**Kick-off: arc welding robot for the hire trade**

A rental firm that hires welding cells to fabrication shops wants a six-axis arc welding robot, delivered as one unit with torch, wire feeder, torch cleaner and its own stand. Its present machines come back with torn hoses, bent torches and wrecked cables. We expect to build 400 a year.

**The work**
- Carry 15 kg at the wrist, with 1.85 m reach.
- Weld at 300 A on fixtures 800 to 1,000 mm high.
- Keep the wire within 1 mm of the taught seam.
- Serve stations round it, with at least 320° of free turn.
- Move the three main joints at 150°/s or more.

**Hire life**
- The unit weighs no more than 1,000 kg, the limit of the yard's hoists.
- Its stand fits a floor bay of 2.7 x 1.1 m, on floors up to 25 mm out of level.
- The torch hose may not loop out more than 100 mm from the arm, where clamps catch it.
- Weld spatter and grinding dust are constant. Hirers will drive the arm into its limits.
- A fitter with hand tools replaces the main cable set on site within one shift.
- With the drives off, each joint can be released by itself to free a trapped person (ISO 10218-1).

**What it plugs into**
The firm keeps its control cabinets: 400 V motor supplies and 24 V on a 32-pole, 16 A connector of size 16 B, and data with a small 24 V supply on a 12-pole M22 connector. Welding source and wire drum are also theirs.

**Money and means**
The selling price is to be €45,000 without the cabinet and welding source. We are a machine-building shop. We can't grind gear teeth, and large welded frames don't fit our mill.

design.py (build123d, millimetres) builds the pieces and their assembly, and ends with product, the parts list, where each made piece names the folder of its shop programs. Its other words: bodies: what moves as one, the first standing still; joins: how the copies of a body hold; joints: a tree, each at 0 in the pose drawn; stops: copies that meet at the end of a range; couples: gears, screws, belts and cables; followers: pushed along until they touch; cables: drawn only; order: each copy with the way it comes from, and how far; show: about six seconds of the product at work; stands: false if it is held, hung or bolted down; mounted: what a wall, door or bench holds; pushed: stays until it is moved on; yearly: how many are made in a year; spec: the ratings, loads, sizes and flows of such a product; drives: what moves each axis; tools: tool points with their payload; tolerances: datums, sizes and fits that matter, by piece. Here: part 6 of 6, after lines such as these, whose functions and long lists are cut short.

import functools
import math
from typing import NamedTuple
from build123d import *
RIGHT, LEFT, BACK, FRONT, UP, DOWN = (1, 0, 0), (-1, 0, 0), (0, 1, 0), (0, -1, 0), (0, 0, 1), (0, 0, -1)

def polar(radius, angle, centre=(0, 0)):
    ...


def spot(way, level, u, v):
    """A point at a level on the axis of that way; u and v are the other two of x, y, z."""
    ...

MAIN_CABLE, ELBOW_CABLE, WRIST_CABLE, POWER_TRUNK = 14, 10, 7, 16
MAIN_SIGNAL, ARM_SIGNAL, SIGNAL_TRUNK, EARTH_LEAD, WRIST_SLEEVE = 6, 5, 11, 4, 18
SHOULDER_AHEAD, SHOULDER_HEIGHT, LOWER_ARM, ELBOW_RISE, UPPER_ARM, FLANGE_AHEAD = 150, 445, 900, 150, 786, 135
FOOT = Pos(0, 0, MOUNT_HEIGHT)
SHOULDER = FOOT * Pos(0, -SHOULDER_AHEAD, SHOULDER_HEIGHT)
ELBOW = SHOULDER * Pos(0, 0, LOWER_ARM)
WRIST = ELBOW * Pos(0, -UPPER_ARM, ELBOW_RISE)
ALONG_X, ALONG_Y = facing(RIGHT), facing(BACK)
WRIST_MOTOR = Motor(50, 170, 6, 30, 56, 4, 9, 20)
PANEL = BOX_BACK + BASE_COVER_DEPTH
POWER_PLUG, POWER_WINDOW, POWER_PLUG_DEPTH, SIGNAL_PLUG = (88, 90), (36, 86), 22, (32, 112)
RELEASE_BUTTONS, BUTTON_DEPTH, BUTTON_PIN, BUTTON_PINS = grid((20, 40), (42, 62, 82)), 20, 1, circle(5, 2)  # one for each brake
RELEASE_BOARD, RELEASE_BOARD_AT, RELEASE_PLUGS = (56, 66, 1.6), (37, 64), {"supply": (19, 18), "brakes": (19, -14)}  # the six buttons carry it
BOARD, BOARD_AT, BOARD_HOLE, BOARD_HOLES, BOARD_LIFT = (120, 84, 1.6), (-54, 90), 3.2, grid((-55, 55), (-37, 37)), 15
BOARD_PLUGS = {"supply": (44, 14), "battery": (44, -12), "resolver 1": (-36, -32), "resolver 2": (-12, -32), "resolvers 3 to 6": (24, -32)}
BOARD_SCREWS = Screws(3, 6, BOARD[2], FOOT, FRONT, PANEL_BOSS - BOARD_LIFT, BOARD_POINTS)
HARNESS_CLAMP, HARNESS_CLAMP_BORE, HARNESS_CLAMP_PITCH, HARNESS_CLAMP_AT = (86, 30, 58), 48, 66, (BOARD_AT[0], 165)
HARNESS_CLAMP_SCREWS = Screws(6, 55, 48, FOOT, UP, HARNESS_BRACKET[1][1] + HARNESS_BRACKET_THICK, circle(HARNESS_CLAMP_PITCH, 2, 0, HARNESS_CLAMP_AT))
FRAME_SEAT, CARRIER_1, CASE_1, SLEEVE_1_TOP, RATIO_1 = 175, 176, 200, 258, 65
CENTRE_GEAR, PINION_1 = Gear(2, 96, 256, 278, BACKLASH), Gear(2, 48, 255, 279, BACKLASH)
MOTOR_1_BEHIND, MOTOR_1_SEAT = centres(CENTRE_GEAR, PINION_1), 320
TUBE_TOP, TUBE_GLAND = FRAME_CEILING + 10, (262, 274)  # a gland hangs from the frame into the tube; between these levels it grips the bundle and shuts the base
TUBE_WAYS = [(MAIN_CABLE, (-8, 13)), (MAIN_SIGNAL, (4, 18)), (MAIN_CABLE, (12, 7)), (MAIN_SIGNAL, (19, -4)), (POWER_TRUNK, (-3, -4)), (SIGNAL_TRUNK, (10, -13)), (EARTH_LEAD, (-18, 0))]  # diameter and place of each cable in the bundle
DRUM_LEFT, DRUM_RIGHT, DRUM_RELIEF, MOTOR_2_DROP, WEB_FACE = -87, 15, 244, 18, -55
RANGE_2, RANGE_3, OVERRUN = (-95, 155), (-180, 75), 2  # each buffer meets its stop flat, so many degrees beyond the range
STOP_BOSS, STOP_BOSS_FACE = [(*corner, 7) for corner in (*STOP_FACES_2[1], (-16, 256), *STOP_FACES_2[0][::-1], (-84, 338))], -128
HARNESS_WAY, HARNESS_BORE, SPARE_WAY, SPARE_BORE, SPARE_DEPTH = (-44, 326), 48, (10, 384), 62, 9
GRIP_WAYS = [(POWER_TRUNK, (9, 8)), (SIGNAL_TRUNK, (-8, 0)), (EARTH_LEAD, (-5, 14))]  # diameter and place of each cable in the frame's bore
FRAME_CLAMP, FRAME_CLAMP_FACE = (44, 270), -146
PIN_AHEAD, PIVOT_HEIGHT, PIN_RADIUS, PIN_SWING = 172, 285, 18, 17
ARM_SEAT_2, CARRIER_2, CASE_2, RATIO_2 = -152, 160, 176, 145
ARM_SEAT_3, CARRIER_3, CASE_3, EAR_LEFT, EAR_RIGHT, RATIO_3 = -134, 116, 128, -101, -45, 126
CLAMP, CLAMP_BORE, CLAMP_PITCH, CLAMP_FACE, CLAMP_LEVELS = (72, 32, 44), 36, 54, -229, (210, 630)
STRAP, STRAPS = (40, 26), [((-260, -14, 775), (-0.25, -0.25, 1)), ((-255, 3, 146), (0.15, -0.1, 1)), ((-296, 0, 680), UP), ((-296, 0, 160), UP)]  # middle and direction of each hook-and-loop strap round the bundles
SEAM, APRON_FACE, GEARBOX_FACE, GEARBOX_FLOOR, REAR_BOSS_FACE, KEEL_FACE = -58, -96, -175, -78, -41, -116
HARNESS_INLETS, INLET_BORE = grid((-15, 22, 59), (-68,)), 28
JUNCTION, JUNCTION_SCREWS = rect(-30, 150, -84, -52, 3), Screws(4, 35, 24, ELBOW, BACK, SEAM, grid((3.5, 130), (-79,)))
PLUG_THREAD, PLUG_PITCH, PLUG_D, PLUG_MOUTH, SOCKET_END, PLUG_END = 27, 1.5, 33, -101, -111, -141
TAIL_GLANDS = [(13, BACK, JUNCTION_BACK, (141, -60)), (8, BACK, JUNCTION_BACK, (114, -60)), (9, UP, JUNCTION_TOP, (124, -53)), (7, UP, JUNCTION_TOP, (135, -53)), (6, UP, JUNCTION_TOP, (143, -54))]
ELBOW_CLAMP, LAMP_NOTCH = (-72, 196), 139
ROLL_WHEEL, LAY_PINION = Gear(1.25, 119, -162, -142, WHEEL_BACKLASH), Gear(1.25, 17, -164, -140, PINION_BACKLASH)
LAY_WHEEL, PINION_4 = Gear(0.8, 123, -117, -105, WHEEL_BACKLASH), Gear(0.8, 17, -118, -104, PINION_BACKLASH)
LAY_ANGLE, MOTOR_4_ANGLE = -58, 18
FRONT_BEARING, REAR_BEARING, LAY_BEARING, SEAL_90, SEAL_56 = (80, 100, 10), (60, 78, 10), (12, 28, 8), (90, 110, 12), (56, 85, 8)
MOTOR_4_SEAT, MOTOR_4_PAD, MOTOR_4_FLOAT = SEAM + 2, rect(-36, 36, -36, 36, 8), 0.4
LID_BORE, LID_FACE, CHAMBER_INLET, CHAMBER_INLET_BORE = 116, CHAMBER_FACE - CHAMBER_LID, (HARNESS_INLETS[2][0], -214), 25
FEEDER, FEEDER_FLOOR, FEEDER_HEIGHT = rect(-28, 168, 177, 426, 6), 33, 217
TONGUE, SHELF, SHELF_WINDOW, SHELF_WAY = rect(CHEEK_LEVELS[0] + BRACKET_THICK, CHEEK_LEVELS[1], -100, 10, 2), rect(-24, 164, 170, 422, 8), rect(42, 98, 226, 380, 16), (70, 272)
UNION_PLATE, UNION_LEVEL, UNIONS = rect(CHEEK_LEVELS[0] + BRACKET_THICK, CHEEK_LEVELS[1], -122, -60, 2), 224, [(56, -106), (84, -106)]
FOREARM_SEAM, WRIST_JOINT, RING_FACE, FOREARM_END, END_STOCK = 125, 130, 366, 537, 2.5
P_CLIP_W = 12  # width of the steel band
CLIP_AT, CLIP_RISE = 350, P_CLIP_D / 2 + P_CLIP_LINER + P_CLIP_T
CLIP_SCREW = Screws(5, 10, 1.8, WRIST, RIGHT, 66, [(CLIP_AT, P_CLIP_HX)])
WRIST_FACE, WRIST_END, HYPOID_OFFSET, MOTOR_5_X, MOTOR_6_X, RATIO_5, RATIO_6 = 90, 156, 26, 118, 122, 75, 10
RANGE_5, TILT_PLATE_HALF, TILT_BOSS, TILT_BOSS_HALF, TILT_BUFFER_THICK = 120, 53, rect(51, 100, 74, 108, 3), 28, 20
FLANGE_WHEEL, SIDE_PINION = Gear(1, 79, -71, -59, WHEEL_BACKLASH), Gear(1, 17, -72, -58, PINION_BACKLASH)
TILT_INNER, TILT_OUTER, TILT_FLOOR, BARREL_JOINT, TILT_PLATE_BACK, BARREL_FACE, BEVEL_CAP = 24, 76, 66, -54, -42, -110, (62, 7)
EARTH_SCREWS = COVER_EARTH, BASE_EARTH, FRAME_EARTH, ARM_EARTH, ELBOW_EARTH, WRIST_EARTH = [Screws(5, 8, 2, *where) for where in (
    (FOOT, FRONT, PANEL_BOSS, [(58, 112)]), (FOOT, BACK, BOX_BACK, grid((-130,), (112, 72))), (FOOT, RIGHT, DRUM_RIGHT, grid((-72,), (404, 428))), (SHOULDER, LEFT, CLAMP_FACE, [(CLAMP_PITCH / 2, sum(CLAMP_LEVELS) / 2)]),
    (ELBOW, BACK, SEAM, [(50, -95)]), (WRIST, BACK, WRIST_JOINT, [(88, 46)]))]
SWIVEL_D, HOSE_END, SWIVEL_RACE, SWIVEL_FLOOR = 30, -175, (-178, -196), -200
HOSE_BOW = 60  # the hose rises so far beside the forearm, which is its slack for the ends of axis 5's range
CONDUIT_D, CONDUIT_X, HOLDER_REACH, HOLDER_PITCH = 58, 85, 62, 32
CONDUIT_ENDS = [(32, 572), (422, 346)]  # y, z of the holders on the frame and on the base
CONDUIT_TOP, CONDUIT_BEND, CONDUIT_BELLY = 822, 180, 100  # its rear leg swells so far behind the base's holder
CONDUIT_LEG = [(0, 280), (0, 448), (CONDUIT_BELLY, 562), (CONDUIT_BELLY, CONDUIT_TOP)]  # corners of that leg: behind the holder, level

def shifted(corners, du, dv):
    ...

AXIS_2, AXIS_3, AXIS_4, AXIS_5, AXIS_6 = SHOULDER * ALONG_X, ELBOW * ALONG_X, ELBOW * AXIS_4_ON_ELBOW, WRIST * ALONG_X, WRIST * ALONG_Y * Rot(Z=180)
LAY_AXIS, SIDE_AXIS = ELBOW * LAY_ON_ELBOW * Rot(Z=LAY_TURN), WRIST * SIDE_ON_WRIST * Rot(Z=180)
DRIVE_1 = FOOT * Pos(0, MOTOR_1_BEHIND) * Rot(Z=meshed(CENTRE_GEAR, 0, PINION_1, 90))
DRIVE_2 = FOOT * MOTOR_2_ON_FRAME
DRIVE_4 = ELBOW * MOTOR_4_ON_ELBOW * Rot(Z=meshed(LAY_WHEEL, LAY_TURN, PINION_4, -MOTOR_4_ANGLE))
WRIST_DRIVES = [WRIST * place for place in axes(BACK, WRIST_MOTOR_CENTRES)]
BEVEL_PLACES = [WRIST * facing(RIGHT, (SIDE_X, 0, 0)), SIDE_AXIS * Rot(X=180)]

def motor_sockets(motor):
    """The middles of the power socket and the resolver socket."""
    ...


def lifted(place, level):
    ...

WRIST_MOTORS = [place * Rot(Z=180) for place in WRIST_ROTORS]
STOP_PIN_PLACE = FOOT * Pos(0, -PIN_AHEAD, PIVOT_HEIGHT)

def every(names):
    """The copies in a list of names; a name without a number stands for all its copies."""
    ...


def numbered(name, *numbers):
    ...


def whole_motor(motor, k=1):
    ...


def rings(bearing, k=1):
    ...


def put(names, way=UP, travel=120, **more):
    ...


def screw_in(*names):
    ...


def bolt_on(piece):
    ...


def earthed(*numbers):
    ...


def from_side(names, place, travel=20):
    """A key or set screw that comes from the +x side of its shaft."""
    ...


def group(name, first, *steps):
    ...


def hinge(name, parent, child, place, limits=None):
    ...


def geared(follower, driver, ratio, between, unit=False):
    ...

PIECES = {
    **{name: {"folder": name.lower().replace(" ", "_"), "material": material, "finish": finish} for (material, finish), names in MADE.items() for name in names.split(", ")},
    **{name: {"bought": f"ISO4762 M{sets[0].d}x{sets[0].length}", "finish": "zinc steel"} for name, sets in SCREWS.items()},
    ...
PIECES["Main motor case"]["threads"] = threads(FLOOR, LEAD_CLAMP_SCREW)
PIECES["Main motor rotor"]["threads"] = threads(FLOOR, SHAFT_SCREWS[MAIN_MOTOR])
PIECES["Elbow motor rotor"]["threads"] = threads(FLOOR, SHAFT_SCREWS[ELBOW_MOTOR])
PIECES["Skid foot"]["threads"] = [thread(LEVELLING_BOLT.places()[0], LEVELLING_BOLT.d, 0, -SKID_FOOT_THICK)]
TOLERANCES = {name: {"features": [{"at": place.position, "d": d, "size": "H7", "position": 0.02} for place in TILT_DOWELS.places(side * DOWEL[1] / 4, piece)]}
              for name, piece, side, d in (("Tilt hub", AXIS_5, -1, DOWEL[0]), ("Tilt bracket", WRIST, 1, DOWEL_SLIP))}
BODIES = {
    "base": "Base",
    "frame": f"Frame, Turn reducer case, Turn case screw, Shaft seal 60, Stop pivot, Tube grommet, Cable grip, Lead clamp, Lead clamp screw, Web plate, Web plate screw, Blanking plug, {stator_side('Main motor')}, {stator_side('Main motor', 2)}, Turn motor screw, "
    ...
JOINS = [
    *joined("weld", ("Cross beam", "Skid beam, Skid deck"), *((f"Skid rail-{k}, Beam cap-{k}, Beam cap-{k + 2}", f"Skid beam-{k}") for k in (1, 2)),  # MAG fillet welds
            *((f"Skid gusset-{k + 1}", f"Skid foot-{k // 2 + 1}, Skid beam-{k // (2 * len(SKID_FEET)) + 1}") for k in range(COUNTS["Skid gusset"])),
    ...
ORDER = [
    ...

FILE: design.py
    group("layshaft", "Layshaft", from_side("Layshaft key", LAY_AXIS), put("Lay wheel", BACK), put(rings("Lay bearing"), BACK), put(rings("Lay bearing", 2), FRONT)),
    group("gear cover", "Gear cover", put(rings("Front bearing"), FRONT), put("Shaft seal 90", FRONT)),
    group("hollow shaft", "Hollow shaft", from_side("Roll key", AXIS_4), put("@gear cover", BACK, 220), put("Roll wheel", BACK, 160), put("Lock nut", BACK),
          {"put": ["@layshaft"], "path": [(0, LAY_BEARING[2] + 1, 0), spot(BACK, 0, *polar(160, LAY_ANGLE))]}),
    group("lid", "Chamber lid", put("Lid bush", FRONT)),
    group("lamp", "Lamp bracket", put("Lamp"), put("Thin nut-1", DOWN)),
    group("elbow", "Elbow housing", put("Inlet plate", FRONT), *screw_in("Inlet screw"), put("Dowel-3, Diamond pin-1", FRONT), put("@hollow shaft", FRONT, 160), *screw_in("Gear cover screw"),
          put(rings("Rear bearing"), BACK), put("Preload nut", BACK),
          put("Shaft seal 56, Junction block", BACK, 200), *screw_in("Junction screw"), *earthed(7), put("@motor 4", BACK), *screw_in("Roll motor screw"), put("Elbow gasket", BACK, 200), put(numbered("Cover gasket spacer", 5, 6, 7, 8), BACK, 200),
          put("@elbow reducer", LEFT), *screw_in("Elbow case screw"), put("@motor 3", RIGHT, 320), *screw_in("Elbow motor screw"),
          put("Dowel-6, Dowel-7", LEFT), put("Stop block, Oil plug-6", LEFT), put("Oil plug-5", RIGHT), put("Oil plug-7", BACK), put("Oil plug-8", DOWN), *screw_in("Stop block screw"), put("@lid", FRONT, 200), put("Harness guide", FRONT, 200), put("@lamp", FRONT, 280), *screw_in("Lid screw", "Guide screw", "Lamp bracket screw")),
    put("@elbow", RIGHT), put("Elbow washer", LEFT), *screw_in("Elbow hub screw"), put("Elbow cap", LEFT),
    put("Dowel-5", FRONT), put("Forearm", FRONT, 200), *bolt_on("Forearm"), put("Dowel-1, Diamond pin-3", FRONT), put("Clip band, Clip liner", RIGHT), *screw_in("Clip screw"),

    *(group(f"pinion {k + 4}", pinion, put(rings("Pinion bearing", 2 * k - 1), FRONT), put(rings("Pinion bearing", 2 * k), BACK)) for k, pinion in ((1, "Tilt hypoid pinion"), (2, "Spin hypoid pinion"))),
    *(group(f"motor {k + 4}", whole_motor("Wrist motor", k), put(f"Wrist motor seal-{k}", FRONT)) for k in (1, 2)),
    group("tilt hub", "Tilt hub", put("Dowel-8, Dowel-9", LEFT)),
    group("cross shaft", "Cross shaft", put(rings("Cross bearing", 2), LEFT), put("Spin shim", RIGHT), from_side("Spin key", AXIS_5), put("Spin ring gear", RIGHT), put("Spin nut", RIGHT)),
    group("flange", "Tool flange", from_side("Flange key", AXIS_6), put("Dowel-2", FRONT)),
    group("barrel", "Barrel", put(rings("Crossed roller", 2), FRONT), put("Seal ring-2", FRONT), *screw_in("Barrel ring screw"), put("Shaft seal 70-2", FRONT), put("@flange", FRONT),
          put("Side shim", BACK), put(rings("Side bearing"), BACK), put("Flange wheel", BACK), put("Flange circlip", BACK), put("Hose bush", FRONT)),
    group("wrist", "Wrist housing", put(rings("Crossed roller"), LEFT), put("Seal ring-1", LEFT), *screw_in("Tilt ring screw"), put("Shaft seal 70-1", LEFT), put("@tilt hub", LEFT),
          put("Tilt shim", RIGHT), put("Tilt ring gear", RIGHT), *screw_in("Ring gear screw"), put("Pinion shim-1, Pinion shim-3", BACK), put("@pinion 5", BACK, 140), put("@pinion 6", BACK, 140),
          put("Pinion shim-2, Pinion shim-4", BACK), put("Pinion cap", BACK), *screw_in("Pinion cap screw"), put("@motor 5", BACK), put("@motor 6", BACK, 220), *screw_in("Wrist motor screw"), *earthed(8), put("@cross shaft", RIGHT),
          put(rings("Cross bearing"), LEFT), put("Bevel pinion", LEFT), from_side("Bevel pinion pin", BEVEL_PLACES[0]), put("Wrist cover", RIGHT), *screw_in("Wrist cover screw")),
    put("@wrist", FRONT, 160), *bolt_on("Wrist"),
    group("side shaft", "Side shaft", put(rings("Bevel bearing"), BACK)),
    put("Tilt bracket", LEFT), *bolt_on("Tilt bracket"), put("Bevel wheel", LEFT), put("@side shaft", FRONT), from_side("Bevel wheel pin", BEVEL_PLACES[1], 40),
    put("Bevel cap", LEFT), put("Shaft seal 55, Dowel-4, Diamond pin-4", FRONT), put("@barrel", FRONT), *bolt_on("Barrel"), put("Tilt buffer", LEFT), put("Tilt buffer sleeve", LEFT), *screw_in("Tilt buffer screw"),

    group("release unit", "Release board", put("Brake release button", BACK)),
    group("connector cover", "Base cover", put("@release unit", FRONT), put("Button nut", BACK), put("Power socket, Signal socket, Button guard, Release sign", BACK), *screw_in("Power socket screw", "Button guard screw"),
          put("Panel nut, Board post, Battery, Harness bracket", FRONT), *screw_in("Harness bracket screw"), put("Measurement board", FRONT), *screw_in("Board screw", "Battery screw"), *earthed(1),
          put("Harness clamp"), *screw_in("Harness clamp screw")),
    *earthed(2, 3), put("Base gasket", BACK), put(numbered("Cover gasket spacer", 1, 2, 3, 4), BACK), put("@connector cover", BACK), *screw_in("Base cover screw"),
    put("Cable grip", LEFT), put("Frame grommet", LEFT, 40), put("Harness plug", FRONT, 40), put("Grommet", DOWN, 40),  # the slit bushes go round the harness once its plugs have passed
    put("Cable clamp-1, Cable clamp-2", LEFT), put("Cable clamp-3, Cable clamp-4", LEFT), put("Cable clamp-5", BACK), *screw_in("Arm clamp screw", "Elbow clamp screw"),
    group("forearm cover", "Forearm cover", put("Forearm gasket", FRONT)),
    put("@forearm cover", RIGHT), put("Elbow cover", BACK, 200), *screw_in("Forearm cover screw", "Elbow cover screw"),

    group("feeder bracket", "Feeder cheek", put("Union plate", DOWN), put("Feeder tongue"), put("Feeder shelf"), put("Union", BACK, 250), put("Thin nut-2, Thin nut-3", FRONT, 40), *screw_in("Cheek screw")),
    put("@feeder bracket", DOWN, 250), *screw_in("Feeder bracket screw"), put("Feeder case"), put("Feeder drive"), *screw_in("Feeder screw", "Feeder drive screw"),
    group("conduit post", "Conduit foot", put("Conduit post"), put("Conduit holder-2, Supply coupling", LEFT), *screw_in("Post screw")),
    put("@conduit post"), *screw_in("Conduit foot screw"),
    group("torch", "Torch adapter", put("Diamond pin-2", FRONT), put("Torch mount, Torch swivel, Torch neck", FRONT), *screw_in("Torch screw")),
    put("@torch", FRONT), *screw_in("Adapter screw"),
    put("Release battery", BACK), *screw_in("Release battery screw"),

    group("service arm", "Service arm", put("Service flange", RIGHT), put("Beam cap-5", LEFT), put("Hook post"), put("Cable hook", LEFT)),
    put("@service arm", LEFT), *screw_in("Service arm screw"), put("Spatter tray", FRONT), put("Gauge plate", BACK), *screw_in("Tray screw", "Gauge screw"),
    group("cleaner", "Cleaner case", put("Cleaner clamp"), put("Cleaner cutter", RIGHT), put("Cleaner regulator", LEFT), put("Cleaner air motor", FRONT),
          *screw_in("Jaw screw", "Cutter screw", "Regulator screw", "Air motor screw")),
    put("@cleaner", UP, 200), *screw_in("Cleaner screw"),
]

# ---------------------------------------------------------------- Cables

LINKS = {"base": FOOT, "frame": FOOT, "lower arm": SHOULDER, "elbow": ELBOW, "forearm": WRIST, "tilt": WRIST, "flange": WRIST, "torch swivel": WRIST}
BEND = 3  # least radius, in diameters


def via(body, *stations):
    """Points of a cable on a body, each with its direction."""
    return [[body, LINKS[body].position + Vector(point), Vector(way).normalized()] for point, way in stations]


def run(body, radius, *corners):
    """Straight runs of a cable on a body, joined by bends."""
    points = [Vector(corner) for corner in corners]
    ways = [(b - a).normalized() for a, b in zip(points, points[1:])]
    reaches = [radius * math.tan(math.radians(a.get_angle(b)) / 2) for a, b in zip(ways, ways[1:])]
    bends = [station for p, a, b, reach in zip(points[1:], ways, ways[1:], reaches) for station in ((p - a * reach, a), (p + b * reach, b))]
    return via(body, (points[0], ways[0]), *bends, (points[-1], ways[-1]))


def beside(bundle, offset):
    """A strand that keeps its place in a bundle."""
    side, last, strand = Vector(offset), bundle[0][2], []
    for body, point, way in bundle:
        side, last = side - (last + way) * (side.dot(way) / (1 + last.dot(way))), way
        strand.append([body, point + side, way])
    return strand


def cable(d, finish, *stretches):
    return {"d": d, "finish": f"{finish} rubber", "through": [station for stretch in stretches for station in stretch]}


def up_the_tube(way, finish, start, crossing, corners, *stretches):
    """A cable from corners in the base's box, across it at a level of y, through the clamp, round the slack loop, through axis 1 and round corners on the frame."""
    d, (x, y) = TUBE_WAYS[way]
    loop = beside(SLACK_LOOP[::-1], (x, y, 0))[::-1]
    (u, _, v), clamp = start[-1], loop[0][1] - FOOT.position
    gathered = run("base", BEND * d, *start, (u, crossing + 20, v), (clamp.X, crossing - 20, clamp.Z), clamp)
    return cable(d, finish, gathered, loop[1:], run("frame", BEND * d, (x, y, TUBE_GLAND[0]), (x, y, corners[0]), *corners[1:]), *stretches)


def lead(d, finish, body, *corners):
    return cable(d, finish, run(body, BEND * d, *corners))


def in_the_grip(way, level):
    return spot(RIGHT, level, *shifted([GRIP_WAYS[way][1]], *HARNESS_WAY)[0])


def harness_plug(k, lift=0):
    return spot(BACK, PLUG_END - lift, *HARNESS_INLETS[k])


def lug(screws, k, u, v, lift=2.5):
    """Where a lead enters an earth terminal, beside its screw."""
    return spot(screws.way, screws.level, *shifted(screws.points, u, v)[k]) + Vector(screws.way) * lift


def to_the_elbow(d, place, reach, plug):
    """A trunk that keeps its place in the harness, runs on so far, and turns into its plug."""
    *strand, (_, point, way) = beside(HARNESS, spot(RIGHT, 0, *place))
    end = point - ELBOW.position
    return strand + run("elbow", BEND * d, end, end + way * reach, harness_plug(plug, BEND * d), harness_plug(plug))


def to_the_wrist(d, finish, place, *corners):
    """A lead that keeps its place in the wrist's sleeve, and fans out beyond the clip."""
    strand = beside(WRIST_LEADS, spot(BACK, 0, *place))
    clip = strand[-1][1] - WRIST.position
    return cable(d, finish, strand[:-1], run("forearm", BEND * d, clip, clip - (0, 14, 0), *corners))


def tail(k):
    _, way, level, point = TAIL_GLANDS[k]
    return spot(way, level + 3, *point)


def release_plug(name, lift=0):
    return RELEASE_BOARD_AT[0] + RELEASE_PLUGS[name][0], PANEL - BUTTON_DEPTH - RELEASE_BOARD[2] - lift, RELEASE_BOARD_AT[1] + RELEASE_PLUGS[name][1]


def power_pin(u, v, lift=0):
    return POWER_PLUG[0] + u, PANEL - POWER_PLUG_DEPTH - lift, POWER_PLUG[1] + v


def board_plug(name, lift=0):
    return BOARD_AT[0] + BOARD_PLUGS[name][0], BOARD_SCREWS.level - BOARD[2] - lift, BOARD_AT[1] + BOARD_PLUGS[name][1]


def along_the_arm(layer):
    x = CLAMP_FACE - (layer + 0.5) * CLAMP[2]
    return via("lower arm", *(((x, 0, level + end * CLAMP[1] / 2), UP) for level in CLAMP_LEVELS for end in (-1, 1)))


# From its clamp the harness lies in a loose turn round the base and rises freely through the tube: a metre of it takes the half turn of axis 1
SLACK_LOOP = via("base", *(((HARNESS_CLAMP_AT[0], HARNESS_CLAMP_AT[1] + end * HARNESS_CLAMP[1] / 2, HARNESS_CLAMP_SCREWS.level + HARNESS_CLAMP[2] / 2), FRONT) for end in (1, -1)),
                 ((-125, -48, 36), FRONT), ((-47, -126, 30), RIGHT), ((66, -126, 30), RIGHT), ((129, -63, 30), BACK), ((66, 0, 30), LEFT), ((0, 0, 96), UP))

# The harness leaves the frame low on the left, crosses axes 2 and 3 in open loops, and is clamped twice on the lower arm
HARNESS = [*via("frame", ((STOP_BOSS_FACE - 8, *HARNESS_WAY), LEFT)), *via("lower arm", ((-280, 4, -14), (-0.05, -0.35, 1)), STRAPS[1]), *along_the_arm(0), *via("lower arm", STRAPS[0]),
           *via("elbow", ((-294, -84, 12), (0.1, -0.7, 0.6)), ((-200, -195, 46), (0.9, -0.45, -0.05)), ((-100, -221, 22), (1, 0, -0.3)))]

# Welding current, gas, air and feeder control cross axis 1 in a conduit, and follow the harness in the outer clamps.
# The conduit reaches both stops of axis 1; toward the negative one it lies round the outside of the lower arm
CONDUIT = [*run("base", CONDUIT_BEND, *((CONDUIT_X, CONDUIT_ENDS[1][0] + behind, z) for behind, z in CONDUIT_LEG), (CONDUIT_X, 227, CONDUIT_TOP)),
           *via("frame", ((CONDUIT_X, CONDUIT_ENDS[0][0], 627), DOWN), ((CONDUIT_X, CONDUIT_ENDS[0][0], 542), DOWN))]
DRESS = [*CONDUIT, *run("frame", 70, (CONDUIT_X, CONDUIT_ENDS[0][0], 520), (CONDUIT_X, CONDUIT_ENDS[0][0], 450), (112, 256, 300), (-168, 256, FRAME_CLAMP[1]), (-168, FRAME_CLAMP[0] - 16, FRAME_CLAMP[1])),
         *via("frame", ((-272, -112, 304), (-0.9, -0.25, 0.45))), *via("lower arm", ((-320, 0, 0), (-0.02, -0.08, 1))), *along_the_arm(1), *via("elbow", ((-312, 0, 0), (0.12, 0, 1)), ((-232, -20, 160), (0.8, -0.15, 0.65)), ((-88, SEAM + CLAMP[2] / 2, ELBOW_CLAMP[1]), RIGHT), ((-56, SEAM + CLAMP[2] / 2, ELBOW_CLAMP[1]), RIGHT),
                                                                                         ((-10, -17, 206), (1, 0.75, 0.35)), ((52, 56, 216), (0.3, 1, -0.1)), ((68, 140, 120), DOWN), ((68, 140, 40), DOWN))]
DRESS_PLACES = [(0, 8, 0), (8, -7, 0), (-8, -7, 0), (0, -13, 0), (13, 2, 0)]

# The wrist's leads lie in one braided sleeve, in a slack bow beside the hollow shaft, and wrap half round it at either end of axis 4's range: 425 from the inlet to the clip, of which that takes 400
WRIST_LEADS = [*run("elbow", BEND * WRIST_SLEEVE, harness_plug(2), (*CHAMBER_INLET, HARNESS_INLETS[2][1]), (*CHAMBER_INLET, 25)),
               *via("elbow", ((79, -213, 99), (0.1, 0.07, 1)), ((18, -244, 188), (-0.67, -1, 0.4))),
               *via("forearm", ((25, 450, 34), (0.64, -1, -0.44)), *(((CLIP_SCREW.level + CLIP_RISE, CLIP_AT + end * P_CLIP_W / 2, 0), FRONT) for end in (1, -1)))]
WRIST_SOCKETS = [(WRIST.inverse() * motor * Pos(socket)).position for motor in WRIST_MOTORS for socket in motor_sockets(WRIST_MOTOR)]
SLEEVE_PLACES = [(1, -4), (-5, -2.5), (2, 4), (6, -0.5), (-4, 3)]

BATTERY_LEADS = run("base", 10, (120, 308, 108), (120, 294, 108), (106, 290, 130), (12, 290, 130), board_plug("battery", 44), board_plug("battery"))
EARTH = "#7fb51e"

# Rails, all from the controller's cabinet, which holds the fuses, the drivers, the contactors and the stop buttons:
#   six inverters, 400 V: at peak torque 16 A for motors 1 and 2, 7 A for motor 3, 3 A for motors 4 to 6, on the power socket (16 A a pole); a stop button opens their contactors and the brake relay
#   24 V, 3 A from the brake relay, on the power socket: the motors-on lamp, and the release board, which feeds each of the six spring brakes through a diode of its own
#   24 V, 3 A, never switched, on the power socket: the release board's buttons. Each lifts one brake, after a stop too, and the diodes keep the other five shut. Timers on the board cut the buttons of axes 2 and 3 to short pulses. Without the cabinet, the release battery's plug feeds these poles
#   24 V, 0.3 A on the signal socket: the measurement board, which makes 15, 5, 3.3 and 3 V, excites each of the six resolvers with 4.4 V rms and 36 mA, reads them, and reports by RS-422
#   3.6 V, 0.35 mA on average, from the battery, behind two diodes: while the cabinet is off the measurement board pulses the resolvers and goes on counting turns
#   from the welding source, on the supply coupling: 350 A welding current (it returns through the work), 40 V 4 A for the feeder, gas and air; the wire comes to the feeder from the cell's drum
# Of the power socket's 32 poles, 18 are phases, 2 the brake rails, 2 their return, 2 the lamp, and 2 the cabinet's input for the six thermistors in series; 6 are spare.
# Each motor has one cable for phases, earth, brake and thermistor, and one of three screened pairs for its resolver. The power cores have 2.5 mm2 on motors 1 and 2, 1 mm2 on 3, and 0.34 mm2 on 4 to 6;
# brakes have 0.34 mm2, thermistors and resolvers 0.14. The power trunk has 22 cores, the signal trunk 12 pairs.
# Earth leads of 2.5 mm2 run from the power socket's two earth screws to base and cover, and bridge axes 1 to 4, each end on a screw of its own; beyond axis 5 nothing carries the drives' voltage.
CABLES = [
    up_the_tube(0, "black", [power_pin(7, 22)], 280, [400, (-20, 72, 462), (-20, 72, 551)]),  # motor 1
    up_the_tube(1, "grey", [board_plug("resolver 1")], 215, [370, (20, 72, 462), (20, 72, 551)]),  # resolver 1
    up_the_tube(2, "black", [power_pin(7, -32)], 265, [382, (100, -78, 407), (246, -78, 407)]),  # motor 2
    up_the_tube(3, "grey", [board_plug("resolver 2")], 270, [345, (50, -62, 385), (50, -70, 447), (150, -78, 447), (246, -78, 447)]),  # resolver 2
    up_the_tube(4, "black", [power_pin(7, -14)], 240, [300, in_the_grip(0, -29), in_the_grip(0, -75)], to_the_elbow(POWER_TRUNK, (7, 3), 105, 1)),  # motors 3 to 6 and the lamp, to the junction block
    up_the_tube(5, "black", [board_plug("resolvers 3 to 6")], 245, [308, in_the_grip(1, -22), in_the_grip(1, -75)], to_the_elbow(SIGNAL_TRUNK, (-9, 0), 75, 0)),  # resolvers 3 to 6, to the junction block
    lead(ELBOW_CABLE, "black", "elbow", tail(0), (141, 55, -60), (141, 55, -25)),  # motor 3
    lead(ARM_SIGNAL, "grey", "elbow", tail(1), (114, 55, -60), (114, 55, 15), (131, 55, 15)),  # resolver 3
    lead(WRIST_CABLE, "black", "elbow", tail(2), (124, -53, 0), (139, -53, 40), (139, -53, 84), (139, 60, 84)),  # motor 4
    lead(ARM_SIGNAL, "grey", "elbow", tail(3), (135, -53, 0), (146, -53, 36), (146, -53, 106), (139, 60, 106)),  # resolver 4
    *(to_the_wrist(d, finish, place, socket + (0, 22, 0), socket + (0, 8, 0))
      for (d, finish), place, socket in zip([(WRIST_CABLE, "black"), (ARM_SIGNAL, "grey")] * 2, SLEEVE_PLACES, WRIST_SOCKETS)),  # motors and resolvers 5 and 6
    cable(WRIST_SLEEVE, "black", WRIST_LEADS),
    lead(3, "grey", "elbow", tail(4), (143, -54, 0), (151, -54, 32), (151, -54, 108), (LAMP_NOTCH, -54, 124), (LAMP_NOTCH, -54, 170), (100, -54, 245), (93, -165, 245), (93, -165, 258)),  # lamp, two cores
    lead(6, "grey", "base", spot(BACK, 342, *SIGNAL_PLUG), spot(BACK, 305, *SIGNAL_PLUG), board_plug("supply", 26), board_plug("supply")),  # supply and data of the board
    *(cable(2, colour, beside(BATTERY_LEADS, (0, 0, side))) for colour, side in (("red", -1.2), ("black", 1.2))),  # battery, plus and minus
    lead(4, "black", "base", power_pin(-8, 2), power_pin(-8, 2, 26), release_plug("supply", 26), release_plug("supply")),  # both brake rails and their return, to the release board
    lead(6, "black", "base", release_plug("brakes"), release_plug("brakes", 30), power_pin(-8, -10, 30), power_pin(-8, -10)),  # six brakes and their return, into the motor cables at the harness's head
    lead(EARTH_LEAD, EARTH, "base", power_pin(-6, 36), power_pin(-6, 36, 20), lug(COVER_EARTH, 0, 0, 6, 28), lug(COVER_EARTH, 0, 0, 6)),  # earth, from the power socket to the cover
    lead(EARTH_LEAD, EARTH, "base", power_pin(8, 34), power_pin(8, 34, 103), (-104, 235, 126), (-104, 305, 126), lug(BASE_EARTH, 0, 0, 6, 22), lug(BASE_EARTH, 0, 0, 6)),  # and, with slack for the cover, to the base
    up_the_tube(6, EARTH, [lug(BASE_EARTH, 1, 0, 6), lug(BASE_EARTH, 1, 0, 6, 26), (-104, 309, 70)], 262, [352, (0, -34, 358), (34, -66, 362), lug(FRAME_EARTH, 0, 0, -6, 22), lug(FRAME_EARTH, 0, 0, -6)]),  # on to the frame
    cable(EARTH_LEAD, EARTH, run("frame", BEND * EARTH_LEAD, lug(FRAME_EARTH, 1, 6, 0), lug(FRAME_EARTH, 1, 6, 0, 18), (30, -20, 410), (-10, -20, 390), in_the_grip(2, -30), in_the_grip(2, -75)), beside(HARNESS[:4], (0, -4, 12)),
          via("lower arm", (lug(ARM_EARTH, 0, 0, -6), UP))),  # on to the lower arm
    lead(EARTH_LEAD, EARTH, "elbow", (80, -54, JUNCTION[0][1]), (80, -54, -97), lug(ELBOW_EARTH, 0, 6, -2)),  # from the harness's earth core to the elbow housing
    to_the_wrist(EARTH_LEAD, EARTH, SLEEVE_PLACES[4], (74, 290, 10), (80, 230, 41), (86, 170, 41), lug(WRIST_EARTH, 0, -3, -5)),  # and to the wrist housing
    cable(CONDUIT_D, "#6a6a6c", CONDUIT),
    *(cable(STRAP[0], "black", via("lower arm", *((Vector(point) + Vector(way).normalized() * end * STRAP[1] / 2, way) for end in (-1, 1)))) for point, way in STRAPS),
    cable(18, "black", beside(DRESS, DRESS_PLACES[0]), via("elbow", ((70, 208, -48), BACK), ((*SHELF_WAY, FEEDER_FLOOR - 12), UP), ((*SHELF_WAY, FEEDER_FLOOR), UP))),  # welding current
    cable(10, "#4a2a2a", beside(DRESS, DRESS_PLACES[1]), run("elbow", 32, (62, 149, 20), (62, 149, -14), (92, 230, -22), (92, 330, -10), (92, 460, -10), (92, 460, 58), (92, 426, 58))),  # feeder motor and control
    cable(10, "#3c3466", beside(DRESS, DRESS_PLACES[2]), run("elbow", 40, (UNIONS[0][0], 140, -60), (UNIONS[0][0], 140, UNIONS[0][1]), (UNIONS[0][0], 200, UNIONS[0][1]))),  # air, to a self-closing coupling
    cable(6, "#8a7a30", beside(DRESS, DRESS_PLACES[3]), run("elbow", 30, (UNIONS[1][0], 128, -60), (UNIONS[1][0], 128, UNIONS[1][1]), (UNIONS[1][0], 200, UNIONS[1][1]))),  # spare hose, likewise
    cable(6, "black", beside(DRESS, DRESS_PLACES[4]), via("elbow", ((85, 200, -30), BACK), ((85, 250, FEEDER_FLOOR - 12), UP), ((85, 250, FEEDER_FLOOR), UP))),  # shielding gas, to the feeder's valve
    cable(28, "black", via("elbow", ((0, 169, ELBOW_RISE), FRONT)), via("forearm", ((0, RING_FACE, 0), FRONT), ((0, (RING_FACE + TILT_PLATE_BACK) / 2, HOSE_BOW), FRONT)),
          via("tilt", ((0, TILT_PLATE_BACK, 0), FRONT)), via("torch swivel", ((0, HOSE_END, 0), FRONT))),  # torch hose: wire, current and gas
]

POSES = [(1.6, (-30, 59, 29, 41, -81, -4)), (0.6, (-16, 58, 38, 20, -87, -6)), (0.6, (-1, 57, 41, 0, -89, -13)), (0.6, (15, 56, 39, -20, -84, -19)), (0.6, (28, 57, 31, -41, -76, -21)),
         (1.0, (40, 20, 5, -80, 50, 150)), (1.0, (0, 0, 0, 0, 0, 0))]
SHOW = [{"move": {f"axis {k}": angle for k, angle in enumerate(pose, 1)}, "seconds": seconds, "steady": seconds < 1} for seconds, pose in POSES]

product = {
    "name": "Six-axis hollow-wrist arc welding robot, 15 kg, 1.85 m, on its pedestal",
    "yearly": 400,
    "pieces": PIECES,
    "bodies": {body: every(names) for body, names in BODIES.items()},
    "joins": JOINS,
    "joints": [  # the ranges are the controller's; the stops of axes 1, 2, 3 and 5 lie 2 degrees beyond them, and axes 4 and 6 have none
        hinge("axis 1", "base", "frame", lifted(FOOT, FRAME_SEAT), [-180, 180]),
        hinge("axis 2", "frame", "lower arm", lifted(AXIS_2, DRUM_LEFT), RANGE_2),
        hinge("axis 3", "lower arm", "elbow", lifted(AXIS_3, EAR_LEFT), RANGE_3),
        hinge("axis 4", "elbow", "forearm", lifted(AXIS_4, GEARBOX_FACE), [-175, 175]),
        hinge("axis 5", "forearm", "tilt", lifted(AXIS_5, WRIST_FACE), [-RANGE_5, RANGE_5]),
        hinge("axis 6", "tilt", "flange", lifted(AXIS_6, BARREL_FACE), [-400, 400]),
        hinge("stop pin", "frame", "stop pin", STOP_PIN_PLACE * ALONG_Y, [-PIN_SWING, PIN_SWING]),
        hinge("centre gear", "frame", "centre gear", lifted(FOOT, SLEEVE_1_TOP)),
        hinge("motor 1", "frame", "rotor 1", lifted(DRIVE_1, MOTOR_1_SEAT)),
        hinge("motor 2", "frame", "rotor 2", lifted(DRIVE_2, DRUM_RIGHT)),
        hinge("motor 3", "elbow", "rotor 3", lifted(AXIS_3, EAR_RIGHT)),
        hinge("layshaft", "elbow", "layshaft", lifted(LAY_AXIS, GEARBOX_FLOOR)),
        hinge("motor 4", "elbow", "rotor 4", lifted(DRIVE_4, MOTOR_4_SEAT)),
        hinge("motor 5", "forearm", "rotor 5", lifted(WRIST_DRIVES[0], WRIST_JOINT)),
        hinge("side shaft", "tilt", "side shaft", lifted(SIDE_AXIS, BARREL_JOINT)),
        hinge("cross shaft", "tilt", "cross shaft", lifted(AXIS_5, WRIST_FACE)),
        hinge("motor 6", "forearm", "rotor 6", lifted(WRIST_DRIVES[1], WRIST_JOINT)),
        hinge("torch swivel", "flange", "torch swivel", lifted(AXIS_6, HOSE_END)),
    ],
    "stops": [{"joint": "stop pin", "at": side * PIN_SWING, "between": every("Stop pin, Frame")} for side in (-1, 1)],
    "followers": [{"joint": "stop pin", "between": every("Stop pin, Base"), "pushed": True}],
    "couples": [  # gearboxes 1 to 4 run in oil, the wrist in grease
        geared("centre gear", "axis 1", RATIO_1, "Turn reducer input, Turn reducer carrier", unit=True),
        geared("motor 1", "centre gear", -CENTRE_GEAR.teeth / PINION_1.teeth, "Turn pinion, Centre gear"),
        geared("motor 2", "axis 2", RATIO_2, "Shoulder reducer input, Shoulder reducer carrier", unit=True),
        geared("motor 3", "axis 3", -RATIO_3, "Elbow reducer input, Elbow reducer carrier", unit=True),
        geared("layshaft", "axis 4", -ROLL_WHEEL.teeth / LAY_PINION.teeth, "Layshaft, Roll wheel"),
        geared("motor 4", "layshaft", -LAY_WHEEL.teeth / PINION_4.teeth, "Roll pinion, Lay wheel"),
        geared("motor 5", "axis 5", RATIO_5, "Tilt hypoid pinion, Tilt ring gear", unit=True),
        geared("side shaft", "axis 6", -FLANGE_WHEEL.teeth / SIDE_PINION.teeth, "Side shaft, Flange wheel"),
        geared("cross shaft", "side shaft", 1, "Bevel pinion, Bevel wheel"),
        geared("motor 6", "cross shaft", RATIO_6, "Spin hypoid pinion, Spin ring gear", unit=True),
    ],
    "drives": [  # axes 1 to 3 are rated by their reducers, 4 and 5 by motor, ratio and losses, 6 by its bevel pair
        {"joint": "axis 1", "by": every("Main motor stator-1, Main motor rotor-1"), "rated": 980, "peak": 2450, "speed": 175, "brake": True},
        {"joint": "axis 2", "by": every("Main motor stator-2, Main motor rotor-2"), "rated": 1225, "peak": 3060, "speed": 175, "brake": True},  # the peak is for emergency stops; the controller holds ramps to 1800, which with the shoulder's forces tilts the bearings of axis 1 with 2400 of their 2450
        {"joint": "axis 3", "by": every("Elbow motor stator, Elbow motor rotor"), "rated": 412, "peak": 1030, "speed": 175, "brake": True},
        {"joint": "axis 4", "by": every("Roll motor stator, Roll motor rotor"), "rated": 75, "peak": 170, "speed": 360, "brake": True},
        {"joint": "axis 5", "by": every("Wrist motor stator-1, Wrist motor rotor-1"), "rated": 45, "peak": 110, "speed": 360, "brake": True},
        {"joint": "axis 6", "by": every("Wrist motor stator-2, Wrist motor rotor-2"), "rated": 15, "peak": 30, "speed": 500, "brake": True, "with": "axis 5"},
    ],
    "tools": [{"on": "Tool flange-1", "at": lifted(AXIS_6, -FLANGE_AHEAD).position, "payload_kg": 15}],
    "tolerances": TOLERANCES,
    "cables": CABLES,
    "order": ORDER,
    "show": SHOW,
    "stands": False,
    "mounted": every("Skid foot"),
    "spec": {"grams": 273000 + 630000},
}
